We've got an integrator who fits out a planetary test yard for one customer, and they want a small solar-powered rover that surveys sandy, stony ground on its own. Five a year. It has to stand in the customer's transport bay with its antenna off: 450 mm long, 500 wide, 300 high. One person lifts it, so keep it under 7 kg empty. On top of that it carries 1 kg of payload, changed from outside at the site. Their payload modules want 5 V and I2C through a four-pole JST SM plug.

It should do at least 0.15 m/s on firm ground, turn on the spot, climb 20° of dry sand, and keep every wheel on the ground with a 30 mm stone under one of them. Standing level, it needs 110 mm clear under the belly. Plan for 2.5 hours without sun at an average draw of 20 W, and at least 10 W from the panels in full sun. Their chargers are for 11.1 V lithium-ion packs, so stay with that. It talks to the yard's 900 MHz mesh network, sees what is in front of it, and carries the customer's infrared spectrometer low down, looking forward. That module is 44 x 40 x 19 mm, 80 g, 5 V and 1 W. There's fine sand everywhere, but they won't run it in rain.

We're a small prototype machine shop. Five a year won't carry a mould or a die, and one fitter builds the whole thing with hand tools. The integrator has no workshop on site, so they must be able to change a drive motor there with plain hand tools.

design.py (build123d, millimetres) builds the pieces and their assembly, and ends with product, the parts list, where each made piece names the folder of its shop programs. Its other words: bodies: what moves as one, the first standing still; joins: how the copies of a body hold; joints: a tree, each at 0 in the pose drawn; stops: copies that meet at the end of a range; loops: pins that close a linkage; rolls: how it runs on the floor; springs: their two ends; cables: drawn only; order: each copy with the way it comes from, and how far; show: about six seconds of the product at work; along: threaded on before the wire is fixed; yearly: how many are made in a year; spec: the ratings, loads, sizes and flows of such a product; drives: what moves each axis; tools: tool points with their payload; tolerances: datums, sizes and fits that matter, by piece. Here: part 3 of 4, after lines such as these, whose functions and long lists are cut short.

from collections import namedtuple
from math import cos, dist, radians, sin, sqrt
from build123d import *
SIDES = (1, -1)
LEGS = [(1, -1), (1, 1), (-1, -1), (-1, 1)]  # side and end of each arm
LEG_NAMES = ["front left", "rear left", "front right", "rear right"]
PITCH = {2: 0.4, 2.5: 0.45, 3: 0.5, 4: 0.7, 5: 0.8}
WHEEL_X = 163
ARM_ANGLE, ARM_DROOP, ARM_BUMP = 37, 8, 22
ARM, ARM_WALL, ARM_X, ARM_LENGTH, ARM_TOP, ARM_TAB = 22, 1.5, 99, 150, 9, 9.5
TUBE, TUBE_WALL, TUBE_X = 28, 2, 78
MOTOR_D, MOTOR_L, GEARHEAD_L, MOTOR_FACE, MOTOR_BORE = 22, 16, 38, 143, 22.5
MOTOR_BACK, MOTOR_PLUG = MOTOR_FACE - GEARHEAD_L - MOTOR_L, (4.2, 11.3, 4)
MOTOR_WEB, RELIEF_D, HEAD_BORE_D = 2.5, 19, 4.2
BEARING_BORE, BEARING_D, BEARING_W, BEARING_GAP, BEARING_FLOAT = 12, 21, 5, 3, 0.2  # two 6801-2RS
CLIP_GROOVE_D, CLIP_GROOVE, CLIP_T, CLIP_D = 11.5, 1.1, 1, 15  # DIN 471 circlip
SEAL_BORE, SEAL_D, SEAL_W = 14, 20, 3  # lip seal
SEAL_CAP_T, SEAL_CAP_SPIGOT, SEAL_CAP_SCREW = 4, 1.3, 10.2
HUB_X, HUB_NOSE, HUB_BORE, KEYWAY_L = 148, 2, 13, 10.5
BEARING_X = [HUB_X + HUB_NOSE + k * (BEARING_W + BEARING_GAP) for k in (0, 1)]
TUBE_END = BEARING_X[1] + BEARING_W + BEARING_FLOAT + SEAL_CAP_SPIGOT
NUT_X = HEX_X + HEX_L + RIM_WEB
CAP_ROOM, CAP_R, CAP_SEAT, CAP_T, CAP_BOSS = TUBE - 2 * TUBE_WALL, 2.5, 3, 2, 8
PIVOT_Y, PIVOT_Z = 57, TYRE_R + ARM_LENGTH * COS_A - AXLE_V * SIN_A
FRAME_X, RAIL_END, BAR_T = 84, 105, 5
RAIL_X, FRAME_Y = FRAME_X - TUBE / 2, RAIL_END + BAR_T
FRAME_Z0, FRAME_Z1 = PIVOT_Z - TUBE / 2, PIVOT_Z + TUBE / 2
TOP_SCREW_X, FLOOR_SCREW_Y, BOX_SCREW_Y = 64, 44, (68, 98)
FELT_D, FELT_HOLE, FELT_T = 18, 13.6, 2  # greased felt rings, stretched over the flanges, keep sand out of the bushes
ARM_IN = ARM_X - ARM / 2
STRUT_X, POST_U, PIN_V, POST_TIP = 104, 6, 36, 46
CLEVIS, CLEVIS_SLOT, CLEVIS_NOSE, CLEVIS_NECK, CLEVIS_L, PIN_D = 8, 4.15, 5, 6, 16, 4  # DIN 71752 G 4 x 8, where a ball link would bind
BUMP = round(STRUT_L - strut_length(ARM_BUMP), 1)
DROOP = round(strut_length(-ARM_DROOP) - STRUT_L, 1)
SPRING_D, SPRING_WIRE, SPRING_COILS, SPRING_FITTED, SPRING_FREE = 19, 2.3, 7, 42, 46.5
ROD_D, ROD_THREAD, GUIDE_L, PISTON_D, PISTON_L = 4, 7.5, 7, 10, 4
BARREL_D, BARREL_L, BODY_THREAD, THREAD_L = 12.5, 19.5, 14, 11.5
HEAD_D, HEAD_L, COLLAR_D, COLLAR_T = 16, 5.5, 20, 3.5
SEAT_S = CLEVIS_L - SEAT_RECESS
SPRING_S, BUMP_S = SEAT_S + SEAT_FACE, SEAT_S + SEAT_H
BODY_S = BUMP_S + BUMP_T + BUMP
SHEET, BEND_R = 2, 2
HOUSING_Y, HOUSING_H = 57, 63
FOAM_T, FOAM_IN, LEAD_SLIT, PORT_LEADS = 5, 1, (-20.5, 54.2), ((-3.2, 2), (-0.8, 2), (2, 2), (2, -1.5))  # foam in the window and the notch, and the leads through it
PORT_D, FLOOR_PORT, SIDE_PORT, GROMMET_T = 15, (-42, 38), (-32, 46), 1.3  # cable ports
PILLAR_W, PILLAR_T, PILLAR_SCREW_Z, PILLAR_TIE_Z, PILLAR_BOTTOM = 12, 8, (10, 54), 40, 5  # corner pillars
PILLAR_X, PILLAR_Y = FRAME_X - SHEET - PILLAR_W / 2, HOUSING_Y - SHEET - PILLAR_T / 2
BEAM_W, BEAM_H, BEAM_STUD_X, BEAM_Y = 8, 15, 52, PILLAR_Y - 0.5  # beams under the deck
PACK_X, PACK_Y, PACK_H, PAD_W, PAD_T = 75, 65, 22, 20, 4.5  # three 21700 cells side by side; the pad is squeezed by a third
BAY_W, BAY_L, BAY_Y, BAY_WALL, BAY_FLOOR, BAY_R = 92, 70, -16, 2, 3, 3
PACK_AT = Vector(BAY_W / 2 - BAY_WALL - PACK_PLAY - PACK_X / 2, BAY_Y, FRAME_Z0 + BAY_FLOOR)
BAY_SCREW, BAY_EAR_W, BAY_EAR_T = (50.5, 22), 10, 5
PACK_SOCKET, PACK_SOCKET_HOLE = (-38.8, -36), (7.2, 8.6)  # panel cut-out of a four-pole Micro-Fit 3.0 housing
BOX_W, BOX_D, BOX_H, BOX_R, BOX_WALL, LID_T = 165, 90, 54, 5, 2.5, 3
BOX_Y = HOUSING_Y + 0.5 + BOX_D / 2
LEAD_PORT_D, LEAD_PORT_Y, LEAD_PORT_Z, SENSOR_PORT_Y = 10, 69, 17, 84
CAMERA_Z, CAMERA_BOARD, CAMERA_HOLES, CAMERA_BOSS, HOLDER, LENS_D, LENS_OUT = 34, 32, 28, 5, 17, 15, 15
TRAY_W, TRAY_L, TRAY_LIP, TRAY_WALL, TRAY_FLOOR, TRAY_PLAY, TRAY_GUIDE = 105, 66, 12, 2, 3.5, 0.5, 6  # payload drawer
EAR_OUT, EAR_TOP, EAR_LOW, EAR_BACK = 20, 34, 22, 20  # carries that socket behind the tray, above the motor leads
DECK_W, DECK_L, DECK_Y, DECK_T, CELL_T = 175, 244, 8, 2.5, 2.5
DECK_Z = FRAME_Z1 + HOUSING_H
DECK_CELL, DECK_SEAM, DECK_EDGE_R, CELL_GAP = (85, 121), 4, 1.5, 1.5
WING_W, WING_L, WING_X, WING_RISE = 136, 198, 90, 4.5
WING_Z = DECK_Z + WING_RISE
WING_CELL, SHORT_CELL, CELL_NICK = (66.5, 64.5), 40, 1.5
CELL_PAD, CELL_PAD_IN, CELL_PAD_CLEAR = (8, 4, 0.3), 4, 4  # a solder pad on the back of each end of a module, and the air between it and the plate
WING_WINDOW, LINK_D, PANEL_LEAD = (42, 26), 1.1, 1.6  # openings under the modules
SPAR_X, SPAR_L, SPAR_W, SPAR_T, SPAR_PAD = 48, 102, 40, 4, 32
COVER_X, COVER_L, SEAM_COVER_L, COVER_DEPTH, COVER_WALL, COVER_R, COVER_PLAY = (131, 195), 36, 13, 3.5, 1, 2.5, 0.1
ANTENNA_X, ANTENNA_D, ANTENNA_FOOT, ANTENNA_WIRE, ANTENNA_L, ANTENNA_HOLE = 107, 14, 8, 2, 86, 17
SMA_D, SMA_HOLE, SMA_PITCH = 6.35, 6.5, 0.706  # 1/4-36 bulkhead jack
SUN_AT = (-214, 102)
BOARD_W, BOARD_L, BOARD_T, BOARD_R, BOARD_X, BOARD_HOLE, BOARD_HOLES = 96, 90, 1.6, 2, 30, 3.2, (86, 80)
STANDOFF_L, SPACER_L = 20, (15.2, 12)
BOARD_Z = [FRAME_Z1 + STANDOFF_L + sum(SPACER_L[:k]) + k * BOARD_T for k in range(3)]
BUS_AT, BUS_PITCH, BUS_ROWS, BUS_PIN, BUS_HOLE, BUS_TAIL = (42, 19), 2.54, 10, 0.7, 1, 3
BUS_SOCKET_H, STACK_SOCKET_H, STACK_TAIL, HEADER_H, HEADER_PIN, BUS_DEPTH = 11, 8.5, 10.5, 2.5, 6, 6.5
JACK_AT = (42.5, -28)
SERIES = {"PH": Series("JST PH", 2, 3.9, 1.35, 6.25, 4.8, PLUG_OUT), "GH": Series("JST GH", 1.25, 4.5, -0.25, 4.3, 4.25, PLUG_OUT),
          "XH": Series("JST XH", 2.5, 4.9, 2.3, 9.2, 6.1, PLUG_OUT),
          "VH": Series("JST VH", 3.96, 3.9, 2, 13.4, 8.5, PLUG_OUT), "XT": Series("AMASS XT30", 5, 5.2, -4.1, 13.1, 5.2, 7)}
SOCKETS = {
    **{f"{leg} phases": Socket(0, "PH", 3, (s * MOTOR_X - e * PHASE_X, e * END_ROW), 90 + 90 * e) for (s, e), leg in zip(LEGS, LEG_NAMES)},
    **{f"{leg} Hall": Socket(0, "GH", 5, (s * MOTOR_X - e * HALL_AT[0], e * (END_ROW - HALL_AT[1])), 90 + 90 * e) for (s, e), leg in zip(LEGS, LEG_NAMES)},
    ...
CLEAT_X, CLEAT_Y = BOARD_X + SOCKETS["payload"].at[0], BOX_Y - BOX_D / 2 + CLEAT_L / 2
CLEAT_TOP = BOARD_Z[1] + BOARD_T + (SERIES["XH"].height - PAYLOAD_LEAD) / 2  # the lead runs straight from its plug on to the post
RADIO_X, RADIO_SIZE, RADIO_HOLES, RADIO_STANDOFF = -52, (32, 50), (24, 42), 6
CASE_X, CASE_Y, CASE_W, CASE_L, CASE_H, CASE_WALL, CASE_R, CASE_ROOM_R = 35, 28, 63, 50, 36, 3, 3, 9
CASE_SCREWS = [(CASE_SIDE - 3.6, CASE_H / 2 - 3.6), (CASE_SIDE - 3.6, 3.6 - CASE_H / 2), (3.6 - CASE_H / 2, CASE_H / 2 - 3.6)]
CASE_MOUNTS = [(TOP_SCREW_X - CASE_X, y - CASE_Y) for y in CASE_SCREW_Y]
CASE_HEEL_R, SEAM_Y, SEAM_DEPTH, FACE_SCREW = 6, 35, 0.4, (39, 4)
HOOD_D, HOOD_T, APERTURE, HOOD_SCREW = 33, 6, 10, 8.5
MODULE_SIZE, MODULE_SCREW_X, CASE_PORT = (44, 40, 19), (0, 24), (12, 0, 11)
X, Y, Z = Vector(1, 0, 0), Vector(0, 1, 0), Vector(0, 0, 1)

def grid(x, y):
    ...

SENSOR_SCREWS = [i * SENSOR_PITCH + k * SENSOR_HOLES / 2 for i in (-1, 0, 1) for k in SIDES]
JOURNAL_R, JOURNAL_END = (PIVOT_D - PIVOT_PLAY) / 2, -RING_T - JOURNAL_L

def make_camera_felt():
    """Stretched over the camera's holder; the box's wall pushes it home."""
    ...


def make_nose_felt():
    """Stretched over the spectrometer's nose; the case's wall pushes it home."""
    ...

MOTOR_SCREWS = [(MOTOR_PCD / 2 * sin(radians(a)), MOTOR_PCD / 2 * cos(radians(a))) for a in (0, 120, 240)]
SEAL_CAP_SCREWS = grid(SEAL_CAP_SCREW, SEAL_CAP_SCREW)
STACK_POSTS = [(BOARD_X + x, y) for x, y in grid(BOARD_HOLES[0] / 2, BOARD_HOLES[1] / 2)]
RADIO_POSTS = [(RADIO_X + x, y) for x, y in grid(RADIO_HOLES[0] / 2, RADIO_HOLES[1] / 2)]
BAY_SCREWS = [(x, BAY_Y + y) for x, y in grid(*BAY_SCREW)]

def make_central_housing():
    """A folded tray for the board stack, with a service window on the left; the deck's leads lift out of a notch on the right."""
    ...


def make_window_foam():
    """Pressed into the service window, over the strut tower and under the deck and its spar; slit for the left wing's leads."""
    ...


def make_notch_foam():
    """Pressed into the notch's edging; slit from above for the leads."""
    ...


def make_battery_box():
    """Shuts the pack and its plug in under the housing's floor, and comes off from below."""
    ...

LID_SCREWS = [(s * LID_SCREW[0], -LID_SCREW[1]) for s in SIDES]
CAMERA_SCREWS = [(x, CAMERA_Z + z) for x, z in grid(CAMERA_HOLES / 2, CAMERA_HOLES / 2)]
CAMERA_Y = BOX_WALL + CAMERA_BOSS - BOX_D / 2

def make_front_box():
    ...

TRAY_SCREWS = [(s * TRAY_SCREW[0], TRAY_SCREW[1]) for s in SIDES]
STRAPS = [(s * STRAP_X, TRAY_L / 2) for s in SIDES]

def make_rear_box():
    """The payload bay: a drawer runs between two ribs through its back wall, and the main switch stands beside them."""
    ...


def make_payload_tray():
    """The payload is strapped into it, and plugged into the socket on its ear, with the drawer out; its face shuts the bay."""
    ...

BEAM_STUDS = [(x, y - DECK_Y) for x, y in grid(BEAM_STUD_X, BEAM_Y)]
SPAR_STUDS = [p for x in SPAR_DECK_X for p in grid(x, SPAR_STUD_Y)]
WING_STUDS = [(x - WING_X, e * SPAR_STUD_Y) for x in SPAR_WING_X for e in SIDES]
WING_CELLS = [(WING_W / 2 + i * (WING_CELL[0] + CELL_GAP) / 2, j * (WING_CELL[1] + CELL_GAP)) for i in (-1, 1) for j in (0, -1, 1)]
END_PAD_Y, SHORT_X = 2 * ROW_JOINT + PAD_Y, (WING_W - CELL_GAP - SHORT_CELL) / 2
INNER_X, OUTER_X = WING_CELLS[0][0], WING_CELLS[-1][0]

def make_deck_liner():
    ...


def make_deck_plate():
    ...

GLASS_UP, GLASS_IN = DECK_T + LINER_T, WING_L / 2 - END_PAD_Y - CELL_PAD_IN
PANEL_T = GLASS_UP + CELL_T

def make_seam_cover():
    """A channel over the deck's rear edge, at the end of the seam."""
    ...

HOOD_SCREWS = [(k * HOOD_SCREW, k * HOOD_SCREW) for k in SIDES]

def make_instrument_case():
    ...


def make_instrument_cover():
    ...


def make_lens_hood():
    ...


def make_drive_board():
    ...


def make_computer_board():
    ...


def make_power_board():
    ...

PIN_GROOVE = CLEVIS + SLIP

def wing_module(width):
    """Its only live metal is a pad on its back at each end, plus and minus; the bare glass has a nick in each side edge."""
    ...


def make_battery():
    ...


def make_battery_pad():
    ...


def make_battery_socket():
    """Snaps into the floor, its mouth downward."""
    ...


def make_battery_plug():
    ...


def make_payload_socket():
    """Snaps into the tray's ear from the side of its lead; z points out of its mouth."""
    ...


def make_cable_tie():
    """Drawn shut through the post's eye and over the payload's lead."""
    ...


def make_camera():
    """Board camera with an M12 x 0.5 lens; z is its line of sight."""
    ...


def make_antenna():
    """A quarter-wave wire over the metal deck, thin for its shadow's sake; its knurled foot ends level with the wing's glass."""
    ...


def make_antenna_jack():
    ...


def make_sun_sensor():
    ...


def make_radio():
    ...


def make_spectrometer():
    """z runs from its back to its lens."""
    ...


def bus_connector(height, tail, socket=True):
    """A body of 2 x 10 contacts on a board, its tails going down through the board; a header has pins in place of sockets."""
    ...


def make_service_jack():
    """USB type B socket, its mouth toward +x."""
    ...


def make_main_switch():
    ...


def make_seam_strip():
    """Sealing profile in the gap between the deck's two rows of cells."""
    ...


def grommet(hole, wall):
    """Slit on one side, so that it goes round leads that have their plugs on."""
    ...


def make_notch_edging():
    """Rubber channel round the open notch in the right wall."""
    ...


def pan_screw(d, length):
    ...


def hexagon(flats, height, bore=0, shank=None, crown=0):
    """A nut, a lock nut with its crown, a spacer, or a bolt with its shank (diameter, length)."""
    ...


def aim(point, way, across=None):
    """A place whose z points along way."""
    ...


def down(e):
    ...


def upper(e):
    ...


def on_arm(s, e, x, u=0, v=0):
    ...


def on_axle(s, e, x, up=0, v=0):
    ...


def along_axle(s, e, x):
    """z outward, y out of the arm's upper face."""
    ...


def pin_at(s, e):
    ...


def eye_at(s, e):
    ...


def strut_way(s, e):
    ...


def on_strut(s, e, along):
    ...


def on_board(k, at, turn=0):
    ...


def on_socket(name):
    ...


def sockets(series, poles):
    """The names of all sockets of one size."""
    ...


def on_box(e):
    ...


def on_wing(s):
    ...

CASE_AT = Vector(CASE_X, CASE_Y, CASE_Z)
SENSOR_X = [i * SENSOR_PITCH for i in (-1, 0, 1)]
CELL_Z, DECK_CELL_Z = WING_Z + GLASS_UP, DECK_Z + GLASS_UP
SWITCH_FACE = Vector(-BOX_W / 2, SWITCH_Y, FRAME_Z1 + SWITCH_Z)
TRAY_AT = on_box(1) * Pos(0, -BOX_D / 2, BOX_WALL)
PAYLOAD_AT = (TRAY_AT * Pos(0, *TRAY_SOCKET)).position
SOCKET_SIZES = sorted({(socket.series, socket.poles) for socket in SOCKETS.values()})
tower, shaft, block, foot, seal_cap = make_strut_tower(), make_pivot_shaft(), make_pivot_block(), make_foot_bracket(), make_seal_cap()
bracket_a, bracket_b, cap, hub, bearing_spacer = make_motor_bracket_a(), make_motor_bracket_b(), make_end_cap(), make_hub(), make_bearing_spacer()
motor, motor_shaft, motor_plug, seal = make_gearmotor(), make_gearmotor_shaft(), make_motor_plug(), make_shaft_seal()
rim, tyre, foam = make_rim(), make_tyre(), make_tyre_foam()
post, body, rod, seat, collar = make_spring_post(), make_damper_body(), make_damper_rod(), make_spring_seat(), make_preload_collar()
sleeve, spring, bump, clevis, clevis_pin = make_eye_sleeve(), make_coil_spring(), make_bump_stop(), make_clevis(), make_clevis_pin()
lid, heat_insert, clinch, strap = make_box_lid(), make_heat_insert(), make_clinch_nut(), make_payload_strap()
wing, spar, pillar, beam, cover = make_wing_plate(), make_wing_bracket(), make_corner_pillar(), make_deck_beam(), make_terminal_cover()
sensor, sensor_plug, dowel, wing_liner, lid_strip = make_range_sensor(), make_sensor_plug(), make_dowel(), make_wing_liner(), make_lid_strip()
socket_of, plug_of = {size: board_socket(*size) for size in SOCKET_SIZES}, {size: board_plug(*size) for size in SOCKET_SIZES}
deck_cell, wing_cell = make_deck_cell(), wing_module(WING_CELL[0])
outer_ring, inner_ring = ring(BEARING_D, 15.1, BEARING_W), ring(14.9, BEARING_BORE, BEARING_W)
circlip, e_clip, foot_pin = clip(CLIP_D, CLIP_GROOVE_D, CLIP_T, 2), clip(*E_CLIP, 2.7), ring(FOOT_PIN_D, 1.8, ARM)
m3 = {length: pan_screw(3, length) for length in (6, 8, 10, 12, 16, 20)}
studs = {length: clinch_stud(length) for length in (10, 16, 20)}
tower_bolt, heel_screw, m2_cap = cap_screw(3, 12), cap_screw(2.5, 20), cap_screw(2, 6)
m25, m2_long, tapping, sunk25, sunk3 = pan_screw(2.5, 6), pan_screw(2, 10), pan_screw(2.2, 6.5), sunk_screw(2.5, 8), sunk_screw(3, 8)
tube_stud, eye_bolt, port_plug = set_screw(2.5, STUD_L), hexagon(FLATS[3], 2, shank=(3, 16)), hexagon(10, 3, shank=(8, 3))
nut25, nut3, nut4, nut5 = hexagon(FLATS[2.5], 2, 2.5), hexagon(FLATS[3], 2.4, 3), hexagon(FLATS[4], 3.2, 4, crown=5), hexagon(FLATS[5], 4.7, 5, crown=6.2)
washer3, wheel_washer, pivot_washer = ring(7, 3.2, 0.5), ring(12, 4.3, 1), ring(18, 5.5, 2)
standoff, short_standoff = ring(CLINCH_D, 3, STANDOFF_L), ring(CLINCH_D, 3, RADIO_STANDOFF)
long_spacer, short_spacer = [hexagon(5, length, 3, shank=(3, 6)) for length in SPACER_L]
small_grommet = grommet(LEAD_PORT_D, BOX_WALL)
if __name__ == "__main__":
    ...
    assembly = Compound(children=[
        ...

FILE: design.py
        *[aim(on_arm(s, e, ARM_IN + JOURNAL_END), -s * X) * pivot_washer for s, e in LEGS],  # Pivot washer
        *[aim(on_arm(s, e, ARM_IN + JOURNAL_END - 2), -s * X) * nut5 for s, e in LEGS],  # Pivot nut
        *[aim(on_arm(s, e, STRUT_X, POST_U, ARM / 2), upper(e)) * post for s, e in LEGS],  # Spring post
        *[aim(on_arm(s, e, STRUT_X, POST_U, -ARM / 2), -upper(e)) * m3[16] for s, e in LEGS],  # Post screw, thread lock

        *[along_axle(s, e, MOTOR_FACE) * motor for s, e in LEGS],  # Gearmotor
        *[along_axle(s, e, MOTOR_FACE) * motor_shaft for s, e in LEGS],  # Gearmotor shaft
        *[along_axle(s, e, MOTOR_BACK) * motor_plug for s, e in LEGS],  # Motor plug
        *[along_axle(s, e, MOTOR_FACE + MOTOR_WEB) * Pos(x, y) * m2_cap for s, e in LEGS for x, y in MOTOR_SCREWS],  # Motor screw, thread lock
        *[aim(on_axle(s, e, TUBE_X + CAP_SEAT), -s * X, down(e).cross(s * X)) * cap for s, e in LEGS],  # End cap
        *[along_axle(s, e, HUB_X) * hub for s, e in LEGS],  # Hub
        *[along_axle(s, e, x) * outer_ring for s, e in LEGS for x in BEARING_X],  # Bearing outer ring
        *[along_axle(s, e, x) * inner_ring for s, e in LEGS for x in BEARING_X],  # Bearing inner ring
        *[along_axle(s, e, BEARING_X[0] + BEARING_W) * bearing_spacer for s, e in LEGS],  # Bearing spacer
        *[along_axle(s, e, BEARING_X[0] - CLIP_T) * circlip for s, e in LEGS],  # Hub circlip
        *[along_axle(s, e, TUBE_END) * seal_cap for s, e in LEGS],  # Seal cap
        *[along_axle(s, e, TUBE_END + SEAL_CAP_T - SEAL_W) * seal for s, e in LEGS],  # Shaft seal
        *[along_axle(s, e, TUBE_END + SEAL_CAP_T) * Pos(x, y) * sunk25 for s, e in LEGS for x, y in SEAL_CAP_SCREWS],  # Seal cap screw, thread lock
        *[along_axle(s, e, WHEEL_X) * rim for s, e in LEGS],  # Rim
        *[aim(on_axle(s, e, WHEEL_X), X, -Z) * tyre for s, e in LEGS],  # Tyre
        *[aim(on_axle(s, e, WHEEL_X), X, -Z) * foam for s, e in LEGS],  # Tyre foam
        *[along_axle(s, e, NUT_X) * wheel_washer for s, e in LEGS],  # Wheel washer
        *[along_axle(s, e, NUT_X + 1) * nut4 for s, e in LEGS],  # Wheel nut

        *[on_strut(s, e, 0) * clevis for s, e in LEGS],  # Clevis, thread lock
        *[aim(pin_at(s, e) + s * X * CLEVIS / 2, s * X) * clevis_pin for s, e in LEGS],  # Clevis pin
        *[aim(pin_at(s, e) + s * X * (CLEVIS / 2 - PIN_GROOVE), -s * X, -upper(e)) * e_clip for s, e in LEGS],  # Pin clip
        *[on_strut(s, e, SEAT_S) * seat for s, e in LEGS],  # Spring seat
        *[on_strut(s, e, CLEVIS_L) * rod for s, e in LEGS],  # Damper rod
        *[on_strut(s, e, BUMP_S) * bump for s, e in LEGS],  # Bump stop
        *[on_strut(s, e, BODY_S) * body for s, e in LEGS],  # Damper body
        *[on_strut(s, e, SPRING_S) * spring for s, e in LEGS],  # Coil spring
        *[on_strut(s, e, SPRING_S + SPRING_FITTED) * collar for s, e in LEGS],  # Preload collar

        Location((0, BAY_Y, FRAME_Z0)) * make_battery_box(),  # Battery box-1
        Location(PACK_AT) * make_battery(),  # Battery-1
        Location(PACK_AT + Z * PACK_H) * make_battery_pad(),  # Battery pad-1
        Location((*PACK_SOCKET, FRAME_Z1)) * make_battery_socket(),  # Battery socket-1
        Location((*PACK_SOCKET, FRAME_Z1 - 7.5)) * make_battery_plug(),  # Battery plug-1
        *[Location((x, y, FRAME_Z1 + SHEET)) * clinch for x, y in BAY_SCREWS],  # Battery nut
        *[aim((x, y, FRAME_Z1 - BAY_EAR_T), -Z) * washer3 for x, y in BAY_SCREWS],  # Battery washer
        *[aim((x, y, FRAME_Z1 - BAY_EAR_T - 0.5), -Z) * m3[10] for x, y in BAY_SCREWS],  # Battery screw, thread lock

        Location((0, 0, FRAME_Z1)) * make_central_housing(),  # Central housing-1
        *[Location((s * PILLAR_X, e * PILLAR_Y, FRAME_Z1), (0, 0, 90 - 90 * s)) * pillar for s, e in LEGS],  # Corner pillar
        *[aim((s * FRAME_X, e * PILLAR_Y, FRAME_Z1 + PILLAR_SCREW_Z[0]), s * X) * m3[8] for s, e in LEGS],  # Housing screw, thread lock
        *[aim((s * PILLAR_X, e * HOUSING_Y, FRAME_Z1 + PILLAR_TIE_Z), e * Y) * sunk25 for s, e in LEGS],  # Pillar screw, thread lock
        *[Location((x, y, FRAME_Z1 + SHEET)) * m3[8] for x, y in grid(TOP_SCREW_X, FLOOR_SCREW_Y)],  # Floor screw
        *[Location((x, y, FRAME_Z1)) * standoff for x, y in STACK_POSTS],  # Stack standoff
        *[Location((x, y, FRAME_Z1)) * short_standoff for x, y in RADIO_POSTS],  # Radio standoff
        Location((*FLOOR_PORT, FRAME_Z1)) * grommet(PORT_D, SHEET),  # Housing grommet-1
        aim((-FRAME_X, SIDE_PORT[0], FRAME_Z1 + SIDE_PORT[1]), X) * make_notch_edging(),  # Notch edging-1
        Location((FRAME_X - SHEET - FOAM_IN, 0, FRAME_Z1)) * make_window_foam(),  # Window foam-1
        Location((SHEET + FOAM_IN - FOAM_T - FRAME_X, SIDE_PORT[0], FRAME_Z1 + SIDE_PORT[1])) * make_notch_foam(),  # Notch foam-1
        Location((BOARD_X, 0, BOARD_Z[0])) * make_drive_board(),  # Drive board-1
        Location((BOARD_X, 0, BOARD_Z[1])) * make_computer_board(),  # Computer board-1
        Location((BOARD_X, 0, BOARD_Z[2])) * make_power_board(),  # Power board-1
        on_board(0, BUS_AT) * bus_connector(BUS_SOCKET_H, BUS_TAIL),  # Bus socket-1
        on_board(1, BUS_AT) * bus_connector(STACK_SOCKET_H, STACK_TAIL),  # Stack connector-1
        aim((BOARD_X + BUS_AT[0], BUS_AT[1], BOARD_Z[2]), -Z) * bus_connector(HEADER_H, BUS_TAIL, socket=False),  # Bus header-1
        on_board(1, JACK_AT) * make_service_jack(),  # Service jack-1
        *[on_socket(name) * socket_of["PH", 2] for name in sockets("PH", 2)],  # Socket PH2
        *[on_socket(name) * socket_of["PH", 3] for name in sockets("PH", 3)],  # Socket PH3
        *[on_socket(name) * socket_of["PH", 4] for name in sockets("PH", 4)],  # Socket PH4
        *[on_socket(name) * socket_of["GH", 2] for name in sockets("GH", 2)],  # Socket GH2
        *[on_socket(name) * socket_of["GH", 3] for name in sockets("GH", 3)],  # Socket GH3
        *[on_socket(name) * socket_of["GH", 4] for name in sockets("GH", 4)],  # Socket GH4
        *[on_socket(name) * socket_of["GH", 5] for name in sockets("GH", 5)],  # Socket GH5
        *[on_socket(name) * socket_of["GH", 6] for name in sockets("GH", 6)],  # Socket GH6
        *[on_socket(name) * socket_of["XH", 4] for name in sockets("XH", 4)],  # Socket XH4
        *[on_socket(name) * socket_of["VH", 2] for name in sockets("VH", 2)],  # Socket VH2
        *[on_socket(name) * socket_of["XT", 2] for name in sockets("XT", 2)],  # Socket XT2
        *[on_socket(name) * plug_of["PH", 2] for name in sockets("PH", 2)],  # Plug PH2
        *[on_socket(name) * plug_of["PH", 3] for name in sockets("PH", 3)],  # Plug PH3
        *[on_socket(name) * plug_of["PH", 4] for name in sockets("PH", 4)],  # Plug PH4
        *[on_socket(name) * plug_of["GH", 2] for name in sockets("GH", 2)],  # Plug GH2
        *[on_socket(name) * plug_of["GH", 3] for name in sockets("GH", 3)],  # Plug GH3
        *[on_socket(name) * plug_of["GH", 4] for name in sockets("GH", 4)],  # Plug GH4
        *[on_socket(name) * plug_of["GH", 5] for name in sockets("GH", 5)],  # Plug GH5
        *[on_socket(name) * plug_of["GH", 6] for name in sockets("GH", 6)],  # Plug GH6
        *[on_socket(name) * plug_of["XH", 4] for name in sockets("XH", 4)],  # Plug XH4
        *[on_socket(name) * plug_of["VH", 2] for name in sockets("VH", 2)],  # Plug VH2
        *[on_socket(name) * plug_of["XT", 2] for name in sockets("XT", 2)],  # Plug XT2
        *[Location((x, y, BOARD_Z[0] + BOARD_T)) * long_spacer for x, y in STACK_POSTS],  # Long spacer
        *[Location((x, y, BOARD_Z[1] + BOARD_T)) * short_spacer for x, y in STACK_POSTS],  # Short spacer
        *[Location((x, y, BOARD_Z[2] + BOARD_T)) * m3[6] for x, y in STACK_POSTS],  # Stack screw
        Location((RADIO_X, 0, FRAME_Z1 + RADIO_STANDOFF)) * make_radio(),  # Radio-1
        *[Location((x, y, FRAME_Z1 + RADIO_STANDOFF + BOARD_T)) * m3[6] for x, y in RADIO_POSTS],  # Radio screw

        on_box(-1) * make_front_box(),  # Front box-1
        on_box(1) * make_rear_box(),  # Rear box-1
        *[Location((s * TOP_SCREW_X, e * y, FRAME_Z1 + BOX_WALL)) * washer3 for e in (-1, 1) for s in SIDES for y in BOX_SCREW_Y],  # Box washer
        *[Location((s * TOP_SCREW_X, e * y, FRAME_Z1 + BOX_WALL + 0.5)) * m3[10] for e in (-1, 1) for s in SIDES for y in BOX_SCREW_Y],  # Box screw
        *[on_box(e) * Pos(x, y, BOX_H - LID_T) * heat_insert for e in (-1, 1) for x, y in LID_SCREWS],  # Lid insert
        *[on_box(e) * Pos(0, 0, BOX_H - LID_T) * lid for e in (-1, 1)],  # Box lid
        *[on_box(e) * Pos(x, y, BOX_H) * sunk3 for e in (-1, 1) for x, y in LID_SCREWS],  # Lid screw
        TRAY_AT * make_payload_tray(),  # Payload tray-1
        *[TRAY_AT * Pos(x, y) * strap for x, y in STRAPS],  # Payload strap
        aim(PAYLOAD_AT, -X) * make_payload_socket(),  # Payload socket-1
        Location((CLEAT_X, CLEAT_Y, CLEAT_TOP)) * make_cable_tie(),  # Cable tie-1
        *[TRAY_AT * aim((x, 0, z), -Y) * heat_insert for x, z in TRAY_SCREWS],  # Tray insert
        *[TRAY_AT * aim((x, -BOX_WALL, z), -Y) * m3[8] for x, z in TRAY_SCREWS],  # Tray screw
        *[aim((s * BOX_W / 2, e * LEAD_PORT_Y, FRAME_Z1 + LEAD_PORT_Z), -s * X) * small_grommet for s, e in LEGS],  # Box grommet
        Location((0, -SENSOR_PORT_Y, FRAME_Z1)) * small_grommet,  # Box grommet-5
        aim((0, CAMERA_Y - BOX_Y, FRAME_Z1 + CAMERA_Z), -Y) * make_camera(),  # Camera-1
        aim((0, CAMERA_Y - BOX_Y - CAMERA_BOSS + FELT_T, FRAME_Z1 + CAMERA_Z), -Y) * make_camera_felt(),  # Camera felt-1
        *[aim((x, CAMERA_Y - BOX_Y + BOARD_T, FRAME_Z1 + z), Y) * tapping for x, z in CAMERA_SCREWS],  # Camera screw
        aim(SWITCH_FACE, -X) * make_main_switch(),  # Main switch-1
        *[aim((x, -FRAME_Y, PIVOT_Z), -Y) * sensor for x in SENSOR_X],  # Range sensor
        *[Location((x, -FRAME_Y - 3.5, PIVOT_Z - 10)) * sensor_plug for x in SENSOR_X],  # Sensor plug
        *[aim((x, -FRAME_Y - 1.5, PIVOT_Z), -Y) * m3[6] for x in SENSOR_SCREWS],  # Sensor screw

        Location(CASE_AT) * make_instrument_case(),  # Instrument case-1
        *[aim(CASE_AT + (x, y, CASE_H / 2 - CASE_WALL), -Z) * m3[10] for x, y in CASE_MOUNTS],  # Case screw
        *[aim(CASE_AT + (x, y, -CASE_H / 2), -Z) * port_plug for x, y in CASE_MOUNTS],  # Port plug
        Location(CASE_AT + Y * CASE_L) * make_instrument_cover(),  # Instrument cover-1
        aim(CASE_AT + Y * CASE_L, -Y) * make_spectrometer(),  # Spectrometer-1
        aim(CASE_AT + Y * (CASE_WALL + FELT_T), -Y) * make_nose_felt(),  # Nose felt-1
        *[aim(CASE_AT + (x, CASE_L + SHEET, z), Y) * m25 for x, z in CASE_SCREWS + [(x, 0) for x in MODULE_SCREW_X]],  # Cover screw
        aim(CASE_AT, -Y) * make_lens_hood(),  # Lens hood-1
        *[aim(CASE_AT + (x, -HOOD_T, z), -Y) * m2_long for x, z in HOOD_SCREWS],  # Hood screw
        aim(CASE_AT + (FACE_SCREW[0], 0, FACE_SCREW[1]), -Y) * pan_screw(2, 4),  # Face screw-1

        Location((0, DECK_Y, DECK_Z)) * make_deck_plate(),  # Deck plate-1
        *[Location((0, e * BEAM_Y, DECK_Z), (0, 0, 90 - 90 * e)) * beam for e in (-1, 1)],  # Deck beam
        *[Location((0, e * (BEAM_Y + BEAM_W / 2), DECK_Z - BEAM_H), (0, 0, 90 - 90 * e)) * lid_strip for e in (-1, 1)],  # Lid strip
        *[aim((s * FRAME_X, e * PILLAR_Y, FRAME_Z1 + PILLAR_SCREW_Z[1]), s * X) * m3[20] for s, e in LEGS],  # Deck screw, thread lock

        *[Location((s * SPAR_X, DECK_Y, DECK_Z - SPAR_T), (0, 0, 90 - 90 * s)) * spar for s in SIDES],  # Wing bracket
        *[on_wing(s) * wing for s in SIDES],  # Wing plate
        *[aim((x, DECK_Y + y, DECK_Z + DECK_T), -Z) * studs[20] for x, y in BEAM_STUDS],  # Beam stud
        *[aim((x, DECK_Y + y, DECK_Z + DECK_T), -Z) * studs[10] for x, y in SPAR_STUDS],  # Spar stud
        *[on_wing(s) * aim((x, y, DECK_T), -Z) * studs[16] for s in SIDES for x, y in WING_STUDS],  # Wing stud
        *[aim((x, DECK_Y + y, DECK_Z - BEAM_H), -Z) * nut3 for x, y in BEAM_STUDS],  # Beam nut, thread lock
        *[aim((x, DECK_Y + y, DECK_Z - SPAR_T), -Z) * nut3 for x, y in SPAR_STUDS],  # Spar nut, thread lock
        *[on_wing(s) * aim((x, y, -WING_RISE - SPAR_T), -Z) * nut3 for s in SIDES for x, y in WING_STUDS],  # Wing nut, thread lock
        Location((0, DECK_Y, DECK_Z + DECK_T)) * make_deck_liner(),  # Deck liner-1
        *[on_wing(s) * Pos(0, 0, DECK_T) * wing_liner for s in SIDES],  # Wing liner
        *[Location((x, DECK_Y + y, DECK_CELL_Z)) * deck_cell for x, y in grid((DECK_CELL[0] + DECK_SEAM) / 2, (DECK_CELL[1] + CELL_GAP) / 2)],  # Deck cell
        *[on_wing(s) * Pos(x, y, GLASS_UP) * wing_cell for s in SIDES for x, y in WING_CELLS[s < 0:]],  # Wing cell
        on_wing(-1) * Pos(SHORT_X, 0, GLASS_UP) * wing_module(SHORT_CELL),  # Short cell-1
        Location((0, DECK_Y, DECK_CELL_Z)) * make_seam_strip(),  # Seam strip-1
        *[Location((s * x, DECK_Y - WING_L / 2, WING_Z)) * cover for s in SIDES for x in COVER_X],  # Terminal cover
        Location((0, DECK_Y + DECK_L / 2, DECK_Z + PANEL_T / 2), (0, 0, 180)) * make_seam_cover(),  # Seam cover-1
        Location((*SUN_AT, CELL_Z + CELL_T)) * make_sun_sensor(),  # Sun sensor-1
        Location((-ANTENNA_X, DECK_Y, DECK_Z - SPAR_T)) * make_antenna_jack(),  # Antenna jack-1
        Location((-ANTENNA_X, DECK_Y, DECK_Z)) * hexagon(8, 2, SMA_D),  # Jack nut-1
        Location((-ANTENNA_X, DECK_Y, DECK_Z + 2.5)) * make_antenna(),  # Antenna-1
    ])


# ================================================================ Product
def made(material, finish, **more):
    return {"material": material, "finish": finish, **more}


def bought(name, finish=None, material=None, grams=None, **more):
    return {"bought": name, **{k: v for k, v in (("finish", finish), ("material", material), ("grams", grams)) if v}, **more}


def thread(male, d, start, end, pitch=None):
    return {"male": male, "d": d, "pitch": pitch or PITCH[d], "from": list(start), "to": list(end)}


def many(name, count, group=0):
    return [f"{name}-{group * count + i + 1}" for i in range(count)]


def put(names, way=None, travel=30, **more):
    return {"put": [names] if isinstance(names, str) else names, **({"from": list(way), "travel": travel} if way else {}), **more}


def group(name, steps, way, travel, **more):
    return [{"group": name, "steps": steps}, put("@" + name, way, travel, **more)]


TUBING, MACHINED, FOLDED = "aluminium 6063-T6", "aluminium 6061-T6", "aluminium 5052-H32"
STAINLESS, BRONZE, ACETAL, BRIGHT = "stainless steel 303", "phosphor bronze", "acetal (POM)", "stainless steel"
RED, BLUE, BLACK, CELL = "#4a0d18 gloss paint", "#6f78d8 plastic", "black plastic", "#101312 gloss plastic"
GEARMOTOR = "brushless DC gear motor 22 mm, 12 V 8 W, 250:1, with Hall encoder and keyed shaft"
DAMPER = "model-car oil damper, sealed, with rod wiper, 85 mm between eyes, 4 mm rod, 300 N s/m"

MADE = {
    **{name: made(TUBING, "aluminium") for name in ("Corner bracket", "Arm A", "Arm B", "Motor bracket A", "Motor bracket B")},
    **{name: made(MACHINED, "aluminium") for name in ("Side rail", "Cross bar", "Strut tower", "Pivot block", "Foot bracket", "Motor tube A", "Motor tube B", "Seal cap",
                                                      "Wing bracket", "Corner pillar", "Deck beam", "Instrument case")},
    **{name: made(FOLDED, "aluminium") for name in ("Central housing", "Deck plate", "Wing plate", "Instrument cover")},
    **{name: made("FR4", "green") for name in ("Drive board", "Computer board", "Power board")},
    **{name: made("PA12", RED) for name in ("Front box", "Rear box", "Box lid", "Payload tray")},
    **{name: made("PA12", BLUE) for name in ("Terminal cover", "Seam cover")},
    **{name: made("PA12", BLACK) for name in ("Rim", "End cap", "Battery box")},
    **{name: made(ACETAL, BLACK) for name in ("Spring seat", "Lens hood")},
    **{name: made(BRONZE, "bronze") for name in ("Pivot bush", "Eye sleeve")},
    **{name: made(STAINLESS, BRIGHT) for name in ("Hub", "Bearing spacer")},
    "Pivot shaft": made("stainless steel 420", BRIGHT),  # bar as sold quenched and tempered, yield 600 MPa
    "Spring post": made("alloy steel 42CrMo4", "nickel"),  # bar as sold quenched and tempered, yield 750 MPa
    "Coil spring": made("stainless spring steel 301", BRIGHT),
    "Bump stop": made("rubber EPDM", "black rubber"),
    **{name: made("felt", "grey felt") for name in ("Felt ring", "Camera felt", "Nose felt")},
    **{name: made("foam", "black foam") for name in ("Deck liner", "Wing liner")},  # closed-cell tape, adhesive on both faces
    **{name: made("foam", "black foam") for name in ("Window foam", "Notch foam")},  # closed-cell sheet, cut 1 mm larger all round and squeezed in
}
STANDARD = {
    "ISO7045 M3x6": ["Stack screw", "Radio screw", "Sensor screw"], "ISO7045 M3x8": ["Side screw", "Floor screw", "Tray screw", "Housing screw, thread lock"],
    "ISO7045 M3x10": ["Box screw", "Case screw", "Battery screw, thread lock"], "ISO7045 M3x12": ["End screw"], "ISO4762 M3x12": ["Tower bolt, thread lock"],
    "ISO7045 M3x16": ["Pivot screw, thread lock", "Post screw, thread lock"], "ISO7045 M3x20": ["Deck screw, thread lock"], "ISO7045 M2.5x6": ["Cover screw"],
    "ISO7045 M2x10": ["Hood screw"], "ISO7045 M2x4": ["Face screw"], "ISO4762 M2x6": ["Motor screw, thread lock"], "ISO4762 M2.5x20": ["Heel screw, thread lock"],
    "ISO10642 M2.5x8": ["Seal cap screw, thread lock", "Pillar screw, thread lock"], "ISO10642 M3x8": ["Lid screw"], "TAPPING 2.2x6.5": ["Camera screw"],
    "ISO4026 M2.5x16": ["Tube stud, thread lock"], "ISO4017 M3x16": ["Eye bolt, thread lock"], "ISO4032 M2.5": ["Tube nut, thread lock"],
    "ISO4032 M3": ["Beam nut, thread lock", "Spar nut, thread lock", "Wing nut, thread lock"], "ISO10511 M4": ["Wheel nut"], "ISO7040 M5": ["Pivot nut"],
    "ISO7089 M3": ["Box washer", "Battery washer"], "DIN6799 3.2": ["Pin clip"], "ISO2338 4x8": ["Tower dowel"],
    "CLINCH M3": ["Battery nut"], "STANDOFF M3x20": ["Stack standoff"], "STANDOFF M3x6": ["Radio standoff"],
    "STUD M3x10": ["Spar stud"], "STUD M3x16": ["Wing stud"], "STUD M3x20": ["Beam stud"],
    "BEARING 6801": ["Bearing outer ring", "Bearing inner ring"],
}
UNITS = {
    **{name: bought("INSERT M3x6") for name in ("Lid insert", "Tray insert")},
    "Main switch": bought("SWITCH rocker"),
    "Wheel washer": bought("large washer 4.3 x 12 x 1, ISO 7093", BRIGHT, "stainless steel 304", 0.8),
    "Pivot washer": bought("extra-large washer 5.5 x 18 x 2, ISO 7094", BRIGHT, "stainless steel 304", 3.6),
    "Foot pin": bought("slotted spring pin 3 x 22, ISO 8752", BRIGHT, "stainless spring steel 301", 0.8),
    "Hub circlip": bought("circlip 12 x 1, DIN 471", BRIGHT, "stainless spring steel 301", 0.5),
    "Gearmotor": bought(GEARMOTOR, BRIGHT, "steel", 145, threads=[thread(False, 2, (x, y, 0), (x, y, -4.5)) for x, y in MOTOR_SCREWS]),
    "Gearmotor shaft": bought(GEARMOTOR, BRIGHT, "steel", 6),
    "Motor plug": bought("keyed latching plug, 8 poles, 1.25 mm pitch, 1.5 A", "white plastic", "PA6", 0.3),
    "Shaft seal": bought("radial shaft seal 14 x 20 x 3 NBR", "black rubber", "rubber NBR", 1.2),
    "Damper body": bought(DAMPER, "aluminium", "aluminium", 16, threads=[thread(True, BODY_THREAD, (0, 0, BARREL_L), (0, 0, BARREL_L + THREAD_L), 1)]),
    "Damper rod": bought(DAMPER, BRIGHT, "stainless steel 420", 4.5, threads=[thread(True, ROD_D, (0, 0, -ROD_THREAD), (0, 0, 1))]),
    "Preload collar": bought("damper's spring collar M14 x 1, with friction O-ring", "aluminium", "aluminium", 1.5, threads=[thread(False, BODY_THREAD, (0, 0, 0), (0, 0, COLLAR_T), 1)]),
    "Clevis, thread lock": bought("clevis G 4 x 8, M4, DIN 71752", "blackened steel", "steel", 5, threads=[thread(False, ROD_D, (0, 0, CLEVIS_L), (0, 0, CLEVIS))]),
    "Clevis pin": bought("grooved clevis pin 4 x 8", BRIGHT, "stainless steel 303", 1.2),
    "Payload strap": bought("hook-and-loop strap 12 x 250", BLACK, "fabric", 2, flexible=True),
    "Payload socket": bought("JST SM panel socket, 4 poles, 2.5 mm pitch, 3 A", BLACK, "PA6", 1),
    "Cable tie": bought("cable tie 2.5 x 100", BLACK, "PA6", 0.1, flexible=True),
    "Tyre": bought("model-car paddle tyre 117 x 61, 65 mm bead", "black rubber", "rubber NR", 96),
    "Tyre foam": bought("foam insert for a 117 mm tyre", "dark grey plastic", "foam", 12),
    "Battery": bought("lithium-ion battery pack 3S1P 11.1 V 5 Ah, with protection and thermistor", "blue plastic", "PVC", 225),
    "Battery pad": bought("self-adhesive foam tape 20 x 4.5", BLACK, "foam", 0.5),
    "Battery socket": bought("panel socket, 4 poles, 3 mm pitch, 8 A", BLACK, "PA6", 1.5),
    "Battery plug": bought("keyed latching plug, 4 poles, 3 mm pitch, 8 A", BLACK, "PA6", 1.2),
    "Deck cell": bought("glass solar module 85 x 121, 4.5 V 1.5 W", CELL, "glass", 62),
    "Wing cell": bought("glass solar module 66.5 x 64.5, 3 V 0.6 W", CELL, "glass", 26),
    "Short cell": bought("glass solar module 40 x 64.5, 2 V 0.4 W", CELL, "glass", 16),
    "Seam strip": bought("self-adhesive sealing profile 4 x 2.5", "#8fa3c8 plastic", "PVC", 3),
    "Lid strip": bought("self-adhesive foam tape 6 x 4", BLACK, "foam", 0.2),
    "Camera": bought("serial board camera 32 x 32, M12 lens, 5 V 0.4 W", BLACK, "ABS", 16),
    "Range sensor": bought("infrared range sensor GP2Y0A02YK0F, 5 V 0.17 W", BLACK, "ABS", 5),
    "Sensor plug": bought("JST PH plug, 3 poles", "white plastic", "PA6", 0.4),
    "Sun sensor": bought("photodiode sun sensor, 3.3 V", BLACK, "PC", 0.5),
    "Spectrometer": bought("infrared spectrometer module, 5 V 1 W", BLACK, "aluminium", 80, threads=[thread(False, 2.5, (x, 0, 0), (x, 0, 6)) for x in MODULE_SCREW_X]),
    "Radio": bought("mesh radio modem 900 MHz, 3.3 V 0.7 W, with a coaxial socket for its antenna", "blue plastic", "FR4", 18),
    "Antenna": bought("quarter-wave wire whip antenna 900 MHz, 2 mm thick, SMA", BRIGHT, "stainless steel 304", 11, threads=[thread(False, SMA_D, (0, 0, 0), (0, 0, 6), SMA_PITCH)]),
    "Antenna jack": bought("SMA bulkhead jack 1/4-36", "brass", "brass", 4, threads=[thread(True, SMA_D, (0, 0, 11.5), (0, 0, 1), SMA_PITCH)]),
    "Jack nut": bought("SMA nut 1/4-36", "brass", "brass", 0.5, threads=[thread(False, SMA_D, (0, 0, 0), (0, 0, 2), SMA_PITCH)]),
    "Bus socket": bought("socket strip 2 x 10, 2.54 mm, 11 high, 3 A a pin", BLACK, "PBT-GF30", 2.5),
    "Stack connector": bought("stack-through socket 2 x 10, 2.54 mm, 10.5 tails, 3 A a pin", BLACK, "PBT-GF30", 2.5),
    "Bus header": bought("pin header 2 x 10, 2.54 mm, 3 A a pin", BLACK, "PBT-GF30", 1.3),
    **{f"Socket {series}{poles}": bought(f"{SERIES[series].name} side-entry socket, {poles} poles", "white plastic", "PA6", 0.5) for series, poles in SOCKET_SIZES},
    **{f"Plug {series}{poles}": bought(f"{SERIES[series].name} plug, {poles} poles", "white plastic", "PA6", 0.4) for series, poles in SOCKET_SIZES},
    "Service jack": bought("USB type B socket", BRIGHT, "steel", 3.5),
    **{name: bought(f"hexagon spacer M3 x {length}, male-female", "brass", "brass", grams, threads=[thread(True, 3, (0, 0, 0), (0, 0, -6)), thread(False, 3, (0, 0, length), (0, 0, length - 7))])
       for name, length, grams in zip(("Long spacer", "Short spacer"), SPACER_L, (2.3, 1.9))},
    "Port plug": bought("hexagon blanking plug M8 x 1", BRIGHT, "stainless steel 304", 3, threads=[thread(True, 8, (0, 0, 0), (0, 0, -3), 1)]),
    "Housing grommet": bought("slit cable grommet for a 15 mm hole", "black rubber", "rubber EPDM", 0.7),
    "Box grommet": bought("slit cable grommet for a 10 mm hole", "black rubber", "rubber EPDM", 0.4),
    "Notch edging": bought("rubber edge channel for 2 mm sheet, 55 long", "black rubber", "rubber EPDM", 0.6),
}
pieces = {**{name: {"folder": name.lower().replace(" ", "_"), **piece} for name, piece in MADE.items()},
          **{name: bought(size, BRIGHT) for size, names in STANDARD.items() for name in names}, **UNITS}


def copy_of(kind, name):
    """The copy of a board's socket, or of the plug in it."""
    _, series, poles, *_ = SOCKETS[name]
    return f"{kind} {series}{poles}-{sockets(series, poles).index(name) + 1}"


def plug_in(*names, travel=8):
    return [put(copy_of("Plug", name), on_socket(name).y_axis.direction * -1, travel) for name in names]


def sockets_on(board):
    return [copy_of("Socket", name) for name, socket in SOCKETS.items() if socket.board == board]


BOARDS = ["Drive board-1", "Computer board-1", "Power board-1"]
bodies, joints, stops, loops, springs, drives, joins = {"frame": []}, [], [], [], [], [], []
frame_steps, arm_steps, strut_steps, wheel_steps = [], [], [], []
for i, ((s, e), leg) in enumerate(zip(LEGS, LEG_NAMES)):
    n, out, tilt, up, axis = i + 1, s * X, upper(e), -down(e), strut_way(s, e)
    hand, rail_copy = ("A" if s == e else "B") + f"-{1 if s > 0 else 2}", f"Side rail-{1 if s > 0 else 2}"
    arm, wheel, strut, plunger = f"{leg} arm", f"{leg} wheel", f"{leg} strut", f"{leg} rod"
    one = lambda *names: [f"{name}-{n}" for name in names]
    pins, nuts = many("Tube stud, thread lock", 6, i), many("Tube nut, thread lock", 6, i)
    outer_rings, inner_rings, bushes, felts = [many(name, 2, i) for name in ("Bearing outer ring", "Bearing inner ring", "Pivot bush", "Felt ring")]
    motor_screws, cap_screws = many("Motor screw, thread lock", 3, i), many("Seal cap screw, thread lock", 4, i)
    bodies[arm] = [f"Arm {hand}", f"Motor tube {hand}", f"Motor bracket {hand}", *pins, *nuts, *motor_screws, *cap_screws, *outer_rings,
                   *one("Pivot block", "Foot bracket", "Heel screw, thread lock", "Foot pin", "Pivot shaft", "Pivot screw, thread lock", "Pivot washer", "Pivot nut",
                        "Spring post", "Post screw, thread lock", "Gearmotor", "Motor plug", "Seal cap", "Shaft seal", "End cap")]
    bodies[wheel] = inner_rings + one("Gearmotor shaft", "Hub", "Bearing spacer", "Hub circlip", "Rim", "Tyre", "Tyre foam", "Wheel washer", "Wheel nut")
    bodies[strut] = one("Damper body", "Preload collar", "Coil spring")
    bodies[plunger] = one("Damper rod", "Clevis, thread lock", "Clevis pin", "Pin clip", "Spring seat", "Bump stop")
    joints += [
        {"name": arm, "type": "hinge", "on": "frame", "moves": arm, "at": on_arm(s, e, RAIL_X), "axis": e * X, "range": [-ARM_DROOP, ARM_BUMP], "lifted": True,
         "holds_by": one("Coil spring", "Spring seat")},
        {"name": wheel, "type": "hinge", "on": arm, "moves": wheel, "at": on_axle(s, e, WHEEL_X), "axis": X},
        {"name": strut, "type": "hinge", "on": "frame", "moves": strut, "at": eye_at(s, e), "axis": X},
        {"name": plunger, "type": "slide", "on": strut, "moves": plunger, "at": pin_at(s, e), "axis": axis, "range": [-DROOP, BUMP]}]
    loops.append({"between": [plunger, arm], "at": pin_at(s, e), "axis": X})
    stops += [{"joint": arm, "at": ARM_BUMP, "between": one("Bump stop", "Damper body")}, {"joint": arm, "at": -ARM_DROOP, "between": one("Damper rod", "Damper body")}]
    springs.append({"copy": f"Coil spring-{n}", "from": [strut, pin_at(s, e) + axis * (SPRING_S + SPRING_FITTED)], "to": [plunger, pin_at(s, e) + axis * SPRING_S]})
    # 7 mN m lasting and 11.5 at the driver's limit, x 250 x 0.63; 7500 rpm
    drives.append({"joint": wheel, "by": one("Gearmotor", "Gearmotor shaft"), "rated": 1.1, "peak": 1.8, "speed": 180, "brake": False})
    joins += [[name, rail_copy, "press"] for name in bushes] + [[name, rail_copy, "glue"] for name in felts] + [[name, f"Hub-{n}", "press"] for name in inner_rings]
    # the end cap is set in silicone, which peels off for a motor change; the bump stop is stretched over the rod
    joins += [[*one("Hub circlip", "Hub"), "snap"], [*one("Shaft seal", "Seal cap"), "press"], [*one("Motor plug", "Gearmotor"), "press"], [*one("Tyre", "Rim"), "glue"],
              [f"End cap-{n}", f"Motor tube {hand}", "glue"], [f"Foot pin-{n}", f"Arm {hand}", "press"], [*one("Foot pin", "Foot bracket"), "press"],
              [*one("Bump stop", "Damper rod"), "press"], [*one("Pin clip", "Clevis pin"), "snap"], [f"Box grommet-{n}", "Front box-1" if e < 0 else "Rear box-1", "snap"],
              [f"Tower dowel-{n}", rail_copy, "press"]]
    frame_steps += [put(one("Corner bracket"), e * Y), put(many("End screw", 2, i), e * Y), put(many("Side screw", 2, i), out), put(one("Tower dowel"), out),
                    *[put(pair[k], way) for pair in (bushes, felts) for k, way in enumerate((out, -out))]]
    # the two leads are laid through the arm while it is still an open tube, before its block and foot go in
    arm_steps += group(f"{leg} leg", [
        put(f"Motor tube {hand}"), put(pins[4], up), put(one("Foot bracket"), up), put(nuts[4], up), put(one("Heel screw, thread lock"), up),
        *group(arm + " tube", [put(f"Arm {hand}"), put(one("Pivot block"), up), put(one("Pivot shaft"), -out), put(one("Pivot screw, thread lock"), out),
                               put(one("Spring post"), tilt), put(one("Post screw, thread lock"), -tilt)], up, 40),
        put(one("Foot pin"), out), put(f"Motor bracket {hand}", tilt), put(pins[:4], tilt), put(pins[5], up), put(nuts[:4], tilt, 15), put(nuts[5], up, 15),
        put(one("Gearmotor", "Gearmotor shaft"), -out, 90), put(motor_screws, out),
        *group(f"{leg} hub", [put(one("Hub")), *group(f"{leg} seal", [put(one("Seal cap")), put(one("Shaft seal"), out)], -out, 30),
                              put([outer_rings[1], inner_rings[1]], -out), put(one("Bearing spacer"), -out), put([outer_rings[0], inner_rings[0]], -out),
                              put(one("Hub circlip"), -out)], out, 30),
        put(cap_screws, out), put(one("Motor plug"), -out), put(one("End cap"), -out)], out, 60)
    arm_steps += [put(one("Pivot washer"), -out, 15), put(one("Pivot nut"), -out, 15), put(f"Box grommet-{n}", out, 4), *plug_in(f"{leg} phases", f"{leg} Hall")]
    # each strut slides level into its lug, and swings down over its post
    strut_steps += group(f"{leg} coil-over", [
        put(one("Damper body", "Damper rod")), put(one("Preload collar"), -axis, 60), put(one("Coil spring"), -axis, 60), put(one("Bump stop"), -axis),
        put(one("Spring seat"), -axis), put(one("Clevis, thread lock"), -axis), put(one("Eye sleeve"), out)], e * Y, 110,
        turn={"at": list(eye_at(s, e)), "axis": list(e * X), "angle": 22})
    strut_steps += [put(one("Eye bolt, thread lock"), out, 140), put(one("Clevis pin"), out), put(one("Pin clip"), tilt, 10)]
    wheel_steps += [*group(wheel + " set", [put(one("Tyre")), put(one("Tyre foam"), out, 60), put(one("Rim"), out, 65)], out, 60),
                    put(one("Wheel washer"), out), put(one("Wheel nut"), out)]

joins += [[name, "Central housing-1", "press"] for name in many("Stack standoff", 4) + many("Radio standoff", 4) + many("Battery nut", 4)]
joins += [[name, "Central housing-1", "snap"] for name in ("Housing grommet-1", "Battery socket-1")] + [["Notch edging-1", "Central housing-1", "glue"]]
joins += [[name, "Front box-1", "press"] for name in many("Lid insert", 2)] + [[name, "Rear box-1", "press"] for name in many("Lid insert", 2, 1) + many("Tray insert", 2)]
joins += [[name, "Payload tray-1", "tie"] for name in many("Payload strap", 2)] + [["Payload socket-1", "Payload tray-1", "snap"], ["Cable tie-1", "Rear box-1", "tie"]]
joins += [[name, "Deck plate-1", "press"] for name in many("Beam stud", 4) + many("Spar stud", 8)]
joins += [[name, f"Wing plate-{k + 1}", "press"] for k in (0, 1) for name in many("Wing stud", 4, k)]
joins += [[name, "Deck plate-1", "glue"] for name in ("Deck liner-1", "Seam cover-1")] + [[name, "Deck liner-1", "glue"] for name in many("Deck cell", 4) + ["Seam strip-1"]]
joins += [[name, f"Wing plate-{k + 1}", "glue"] for k in (0, 1) for name in [f"Wing liner-{k + 1}", *many("Terminal cover", 2, k)]]
joins += [[name, "Wing liner-1" if k < 6 else "Wing liner-2", "glue"] for k, name in enumerate(many("Wing cell", 11) + ["Short cell-1"])]
# plugs hold by their contacts and latches
joins += [[f"Sensor plug-{k}", f"Range sensor-{k}", "press"] for k in (1, 2, 3)] + [["Battery plug-1", "Battery socket-1", "press"]]
joins += [[copy_of("Plug", name), copy_of("Socket", name), "press"] for size in SOCKET_SIZES for name in sockets(*size)]
joins += [["Stack connector-1", "Bus socket-1", "press"], ["Bus header-1", "Stack connector-1", "press"]]
joins += [[name, board, "solder"] for k, (board, bus) in enumerate(zip(BOARDS, ("Bus socket-1", "Stack connector-1", "Bus header-1"))) for name in [bus, *sockets_on(k)]]
joins += [["Main switch-1", "Rear box-1", "snap"], ["Box grommet-5", "Front box-1", "snap"], ["Battery pad-1", "Battery-1", "glue"], ["Sun sensor-1", "Wing cell-10", "glue"],
          ["Service jack-1", "Computer board-1", "solder"]]
# dots of silicone hold the foam, and peel off for service
joins += [["Window foam-1", "Central housing-1", "glue"], ["Notch foam-1", "Notch edging-1", "glue"], ["Camera felt-1", "Camera-1", "press"],
          ["Nose felt-1", "Spectrometer-1", "press"], *[[f"Lid strip-{k}", f"Deck beam-{k}", "glue"] for k in (1, 2)]]

order = [
    put("Cross bar-1"), put(many("Side rail", 2), Y, 20), put("Cross bar-2", Y), *frame_steps,
    *group("housing", [put("Central housing-1"), put(many("Stack standoff", 4) + many("Radio standoff", 4), -Z), put(many("Battery nut", 4), Z),
                       put("Housing grommet-1", -Z, 10), put("Notch edging-1", Z), put("Battery socket-1", -Z, 15), put(many("Corner pillar", 4), Z, 70),
                       *[put(f"{name}, thread lock-{n}", way) for n, (s, e) in enumerate(LEGS, 1) for name, way in (("Housing screw", s * X), ("Pillar screw", e * Y))]], Z, 70),
    put(many("Floor screw", 4), Z, 70), put("Radio-1", Z, 70), put(many("Radio screw", 4), Z, 70),
    *group("drive board", [put("Drive board-1"), put(["Bus socket-1", *sockets_on(0)], Z)], Z, 60), put(many("Long spacer", 4), Z, 60),
    *group("computer board", [put("Computer board-1"), put(["Stack connector-1", "Service jack-1", *sockets_on(1)], Z)], Z, 50), put(many("Short spacer", 4), Z, 50),
    *group("power board", [put("Power board-1"), put("Bus header-1", -Z), put(sockets_on(2), Z)], Z, 30), put(many("Stack screw", 4), Z),
    *plug_in("radio", "battery", "thermistor"),
    *[put(name, -Y) for name in many("Range sensor", 3)], put(many("Sensor screw", 6), -Y), put(many("Sensor plug", 3), -Z, 15),
    *group("front box", [put("Front box-1"), put(many("Lid insert", 2), Z), *group("camera", [put("Camera-1"), put("Camera felt-1", -Y)], None, 0, path=[[0, 28, 0], [0, 0, 50]]), put(many("Camera screw", 4), Y, 15)], -Y, 100),
    *group("rear box", [put("Rear box-1"), put(many("Lid insert", 2, 1), Z), put(many("Tray insert", 2), Y), put("Main switch-1", -X)], Y, 100),
    put(many("Box washer", 8), Z, 60), put(many("Box screw", 8), Z, 60), put("Box grommet-5", -Z, 10), *plug_in("range 1", "range 2", "range 3", "camera", "switch", "payload"),
    put("Cable tie-1", in_place="tied"),
    *[put(names, s * X) for k, s in enumerate(SIDES) for names in (f"Strut tower-{k + 1}", many("Tower bolt, thread lock", 2, k))], *arm_steps, *strut_steps,
    *group("instrument", [put("Instrument case-1"), put("Lens hood-1", -Y), put(many("Hood screw", 2) + ["Face screw-1"], -Y)], -Z, 120),
    put(many("Case screw", 2), -Z, 130), put(many("Port plug", 2), -Z, 100),
    *group("spectrometer", [put("Instrument cover-1"), put("Spectrometer-1", -Y), put("Nose felt-1", -Y), put(many("Cover screw", 5)[3:], Y)], Y, 110), put(many("Cover screw", 3), Y, 110),
    # the deck's leads are long enough to be plugged in while it is held above the housing
    *plug_in("instrument", "deck", "right wing", "sun", travel=18),
    *group("solar deck", [
        put("Deck plate-1"), put(many("Beam stud", 4) + many("Spar stud", 8), Z), put(many("Wing bracket", 2) + many("Deck beam", 2), -Z),
        put(many("Beam nut, thread lock", 4) + many("Spar nut, thread lock", 8), -Z),
        *[put(f"Lid strip-{n}", e * Y) for n, e in ((1, -1), (2, 1))],
        *[step for k in (0, 1) for step in group(f"wing {k + 1}", [put(f"Wing plate-{k + 1}"), put(many("Wing stud", 4, k), Z)], Z, 30)], put(many("Wing nut, thread lock", 8), -Z),
        put("Antenna jack-1", -Z), put("Jack nut-1", Z), put(many("Wing liner", 2) + ["Deck liner-1"], Z),
        put(many("Wing cell", 11) + many("Deck cell", 4) + ["Short cell-1"], Z), put("Seam strip-1", Z),
        put(many("Terminal cover", 4), -Y), put("Seam cover-1", Y), put("Sun sensor-1", Z)], Z, 70),
    *[put(many("Deck screw, thread lock", 2, k), s * X, 150) for k, s in enumerate(SIDES)], *plug_in("left wing"),
    put("Window foam-1", X, 8), put("Notch foam-1", -X, 8), put("Antenna-1", Z),
    *[put(f"Box lid-{n}", path=[[0, 3 * e, 0], [0, 0, 5], [0, 95 * e, 0]]) for n, e in ((1, -1), (2, 1))], put(many("Lid screw", 4), Z),
    # the payload's lead hangs out of the hatch, and its socket is snapped into the tray there
    *group("payload", [put("Payload tray-1"), put(many("Payload strap", 2), in_place="threaded"), put("Payload socket-1", X)], Y, TRAY_L + EAR_OUT + 5), put(many("Tray screw", 2), Y),
    *wheel_steps, put("Battery plug-1", -Z),
    *group("battery", [put("Battery box-1"), put("Battery-1", Z, 40), put("Battery pad-1", Z)], -Z, 160),
    put(many("Battery washer", 4), -Z), put(many("Battery screw, thread lock", 4), -Z)]


def lead(d, colour, *points):
    """A cable through (place, direction) on the frame, or (body, place, direction)."""
    return {"d": d, "finish": colour + " plastic", "through": [[p[0] if len(p) == 3 else "frame", list(Vector(p[-2])), list(Vector(p[-1]).normalized())] for p in points]}


def into_plug(name, pin=0):
    """A lead's last, straight length into the plug of a board's socket."""
    *_, mouth, height, plug = SERIES[SOCKETS[name].series]
    place = on_socket(name)
    return [((place * Pos(pin, -mouth - plug - out, height / 2)).position, place.y_axis.direction) for out in (3, 0)]


def slack(x, y):
    """A service loop that hangs in the housing's bay, so that the deck lifts 70 mm with its leads plugged in."""
    return [((x - 11, y, FRAME_Z1 + 33), -Z), ((x, y, FRAME_Z1 + 20), X), ((x + 11, y, FRAME_Z1 + 33), Z)]


def side_port(y, z):
    return [((d - FRAME_X, SIDE_PORT[0] + y, FRAME_Z1 + SIDE_PORT[1] + z), X) for d in (-3, 5)]


def pack_pole(x, y, z):
    return PACK_SOCKET[0] + x, PACK_SOCKET[1] + y, FRAME_Z1 + z


def pack_lead(x, y, rear):
    """From the pack's end, round the box's side bay with slack to lower the box, up into the plug."""
    return [((PACK_AT.X - PACK_X / 2, BAY_Y + 14 + rear + y, FRAME_Z1 - 9), -X), (pack_pole(x, 38 + rear, -14 - y), (0, 0, -1)),
            (pack_pole(x, 9, -21.5 + y), -Y), (pack_pole(x, y, -15.5), Z)]


def link(a, b, z, dips=True):
    """Joins the pads of two neighbouring modules in series: it lies flat on them, and dips under the plate where metal is between them. Its joints are potted in silicone."""
    a, b = Vector(*a, z - LINK_D / 2), Vector(*b, z - LINK_D / 2)
    way, low = (b - a).normalized(), Z * (GLASS_UP + 1)
    return lead(LINK_D, "#1a1a1a", (a, way - Z * dips), *[(p - low, way) for p in (a + way * 8, b - way * 8) if dips], (b, way + Z * dips))


def from_pad(s, k):
    """From the front pad of a wing's outer (k = 1) or inner column, out of the notch and along its cover's nose."""
    pad, end = WING_X + (OUTER_X if k > 0 else INNER_X), COVER_X[k > 0] - k * COVER_L / 2
    way, z = -s * k * X, CELL_Z - CELL_PAD[2] - PANEL_LEAD / 2
    return [((s * pad, DECK_Y - END_PAD_Y, z), way - Y), ((s * (end + 3 * k), LEAD_Y, z), way), ((s * end, LEAD_Y, z), way)]


# Supply rails
#   Solar, 18 V 0.75 A: deck and both wings, each through its own diode, to the charger on the power board (12.6 V 1 A).
#   Pack, 11.1 V 6 A peak: battery plug, 7 A fuse and main switch lead; down the bus header, stack connector and bus socket (four pins, and eight for ground) to the drive board.
#     The switch cuts the drives. Pack, thermistor, switch and panels each have a plug of another kind.
#   5 V 2 A, step-down converter on the power board, fed by panels or pack: range sensors, camera, spectrometer and payload, from their sockets on the computer board.
#     The payload's lead has a 0.5 A resettable fuse and a plug that fits no other socket, and ends in the socket on the tray.
#   3.3 V 0.35 A, regulator on the computer board: controller, memory, inertial sensor, sun sensor and radio.
#   5 V 0.06 A and 3.3 V, regulators on the drive board: Hall sensors and the wheel controller.
# Wheel motors: one three-phase driver each on the drive board (0.7 A, limit 1.2 A); the red lead has the three phases, the green one the Hall sensors.
#   The drivers run only while both controllers hold their lines high, and short the windings when they stop.
# There is no holding brake, fan or stop button. Foam and silicone shut the housing against sand, not rain: the rover is for dry weather.
cables = []
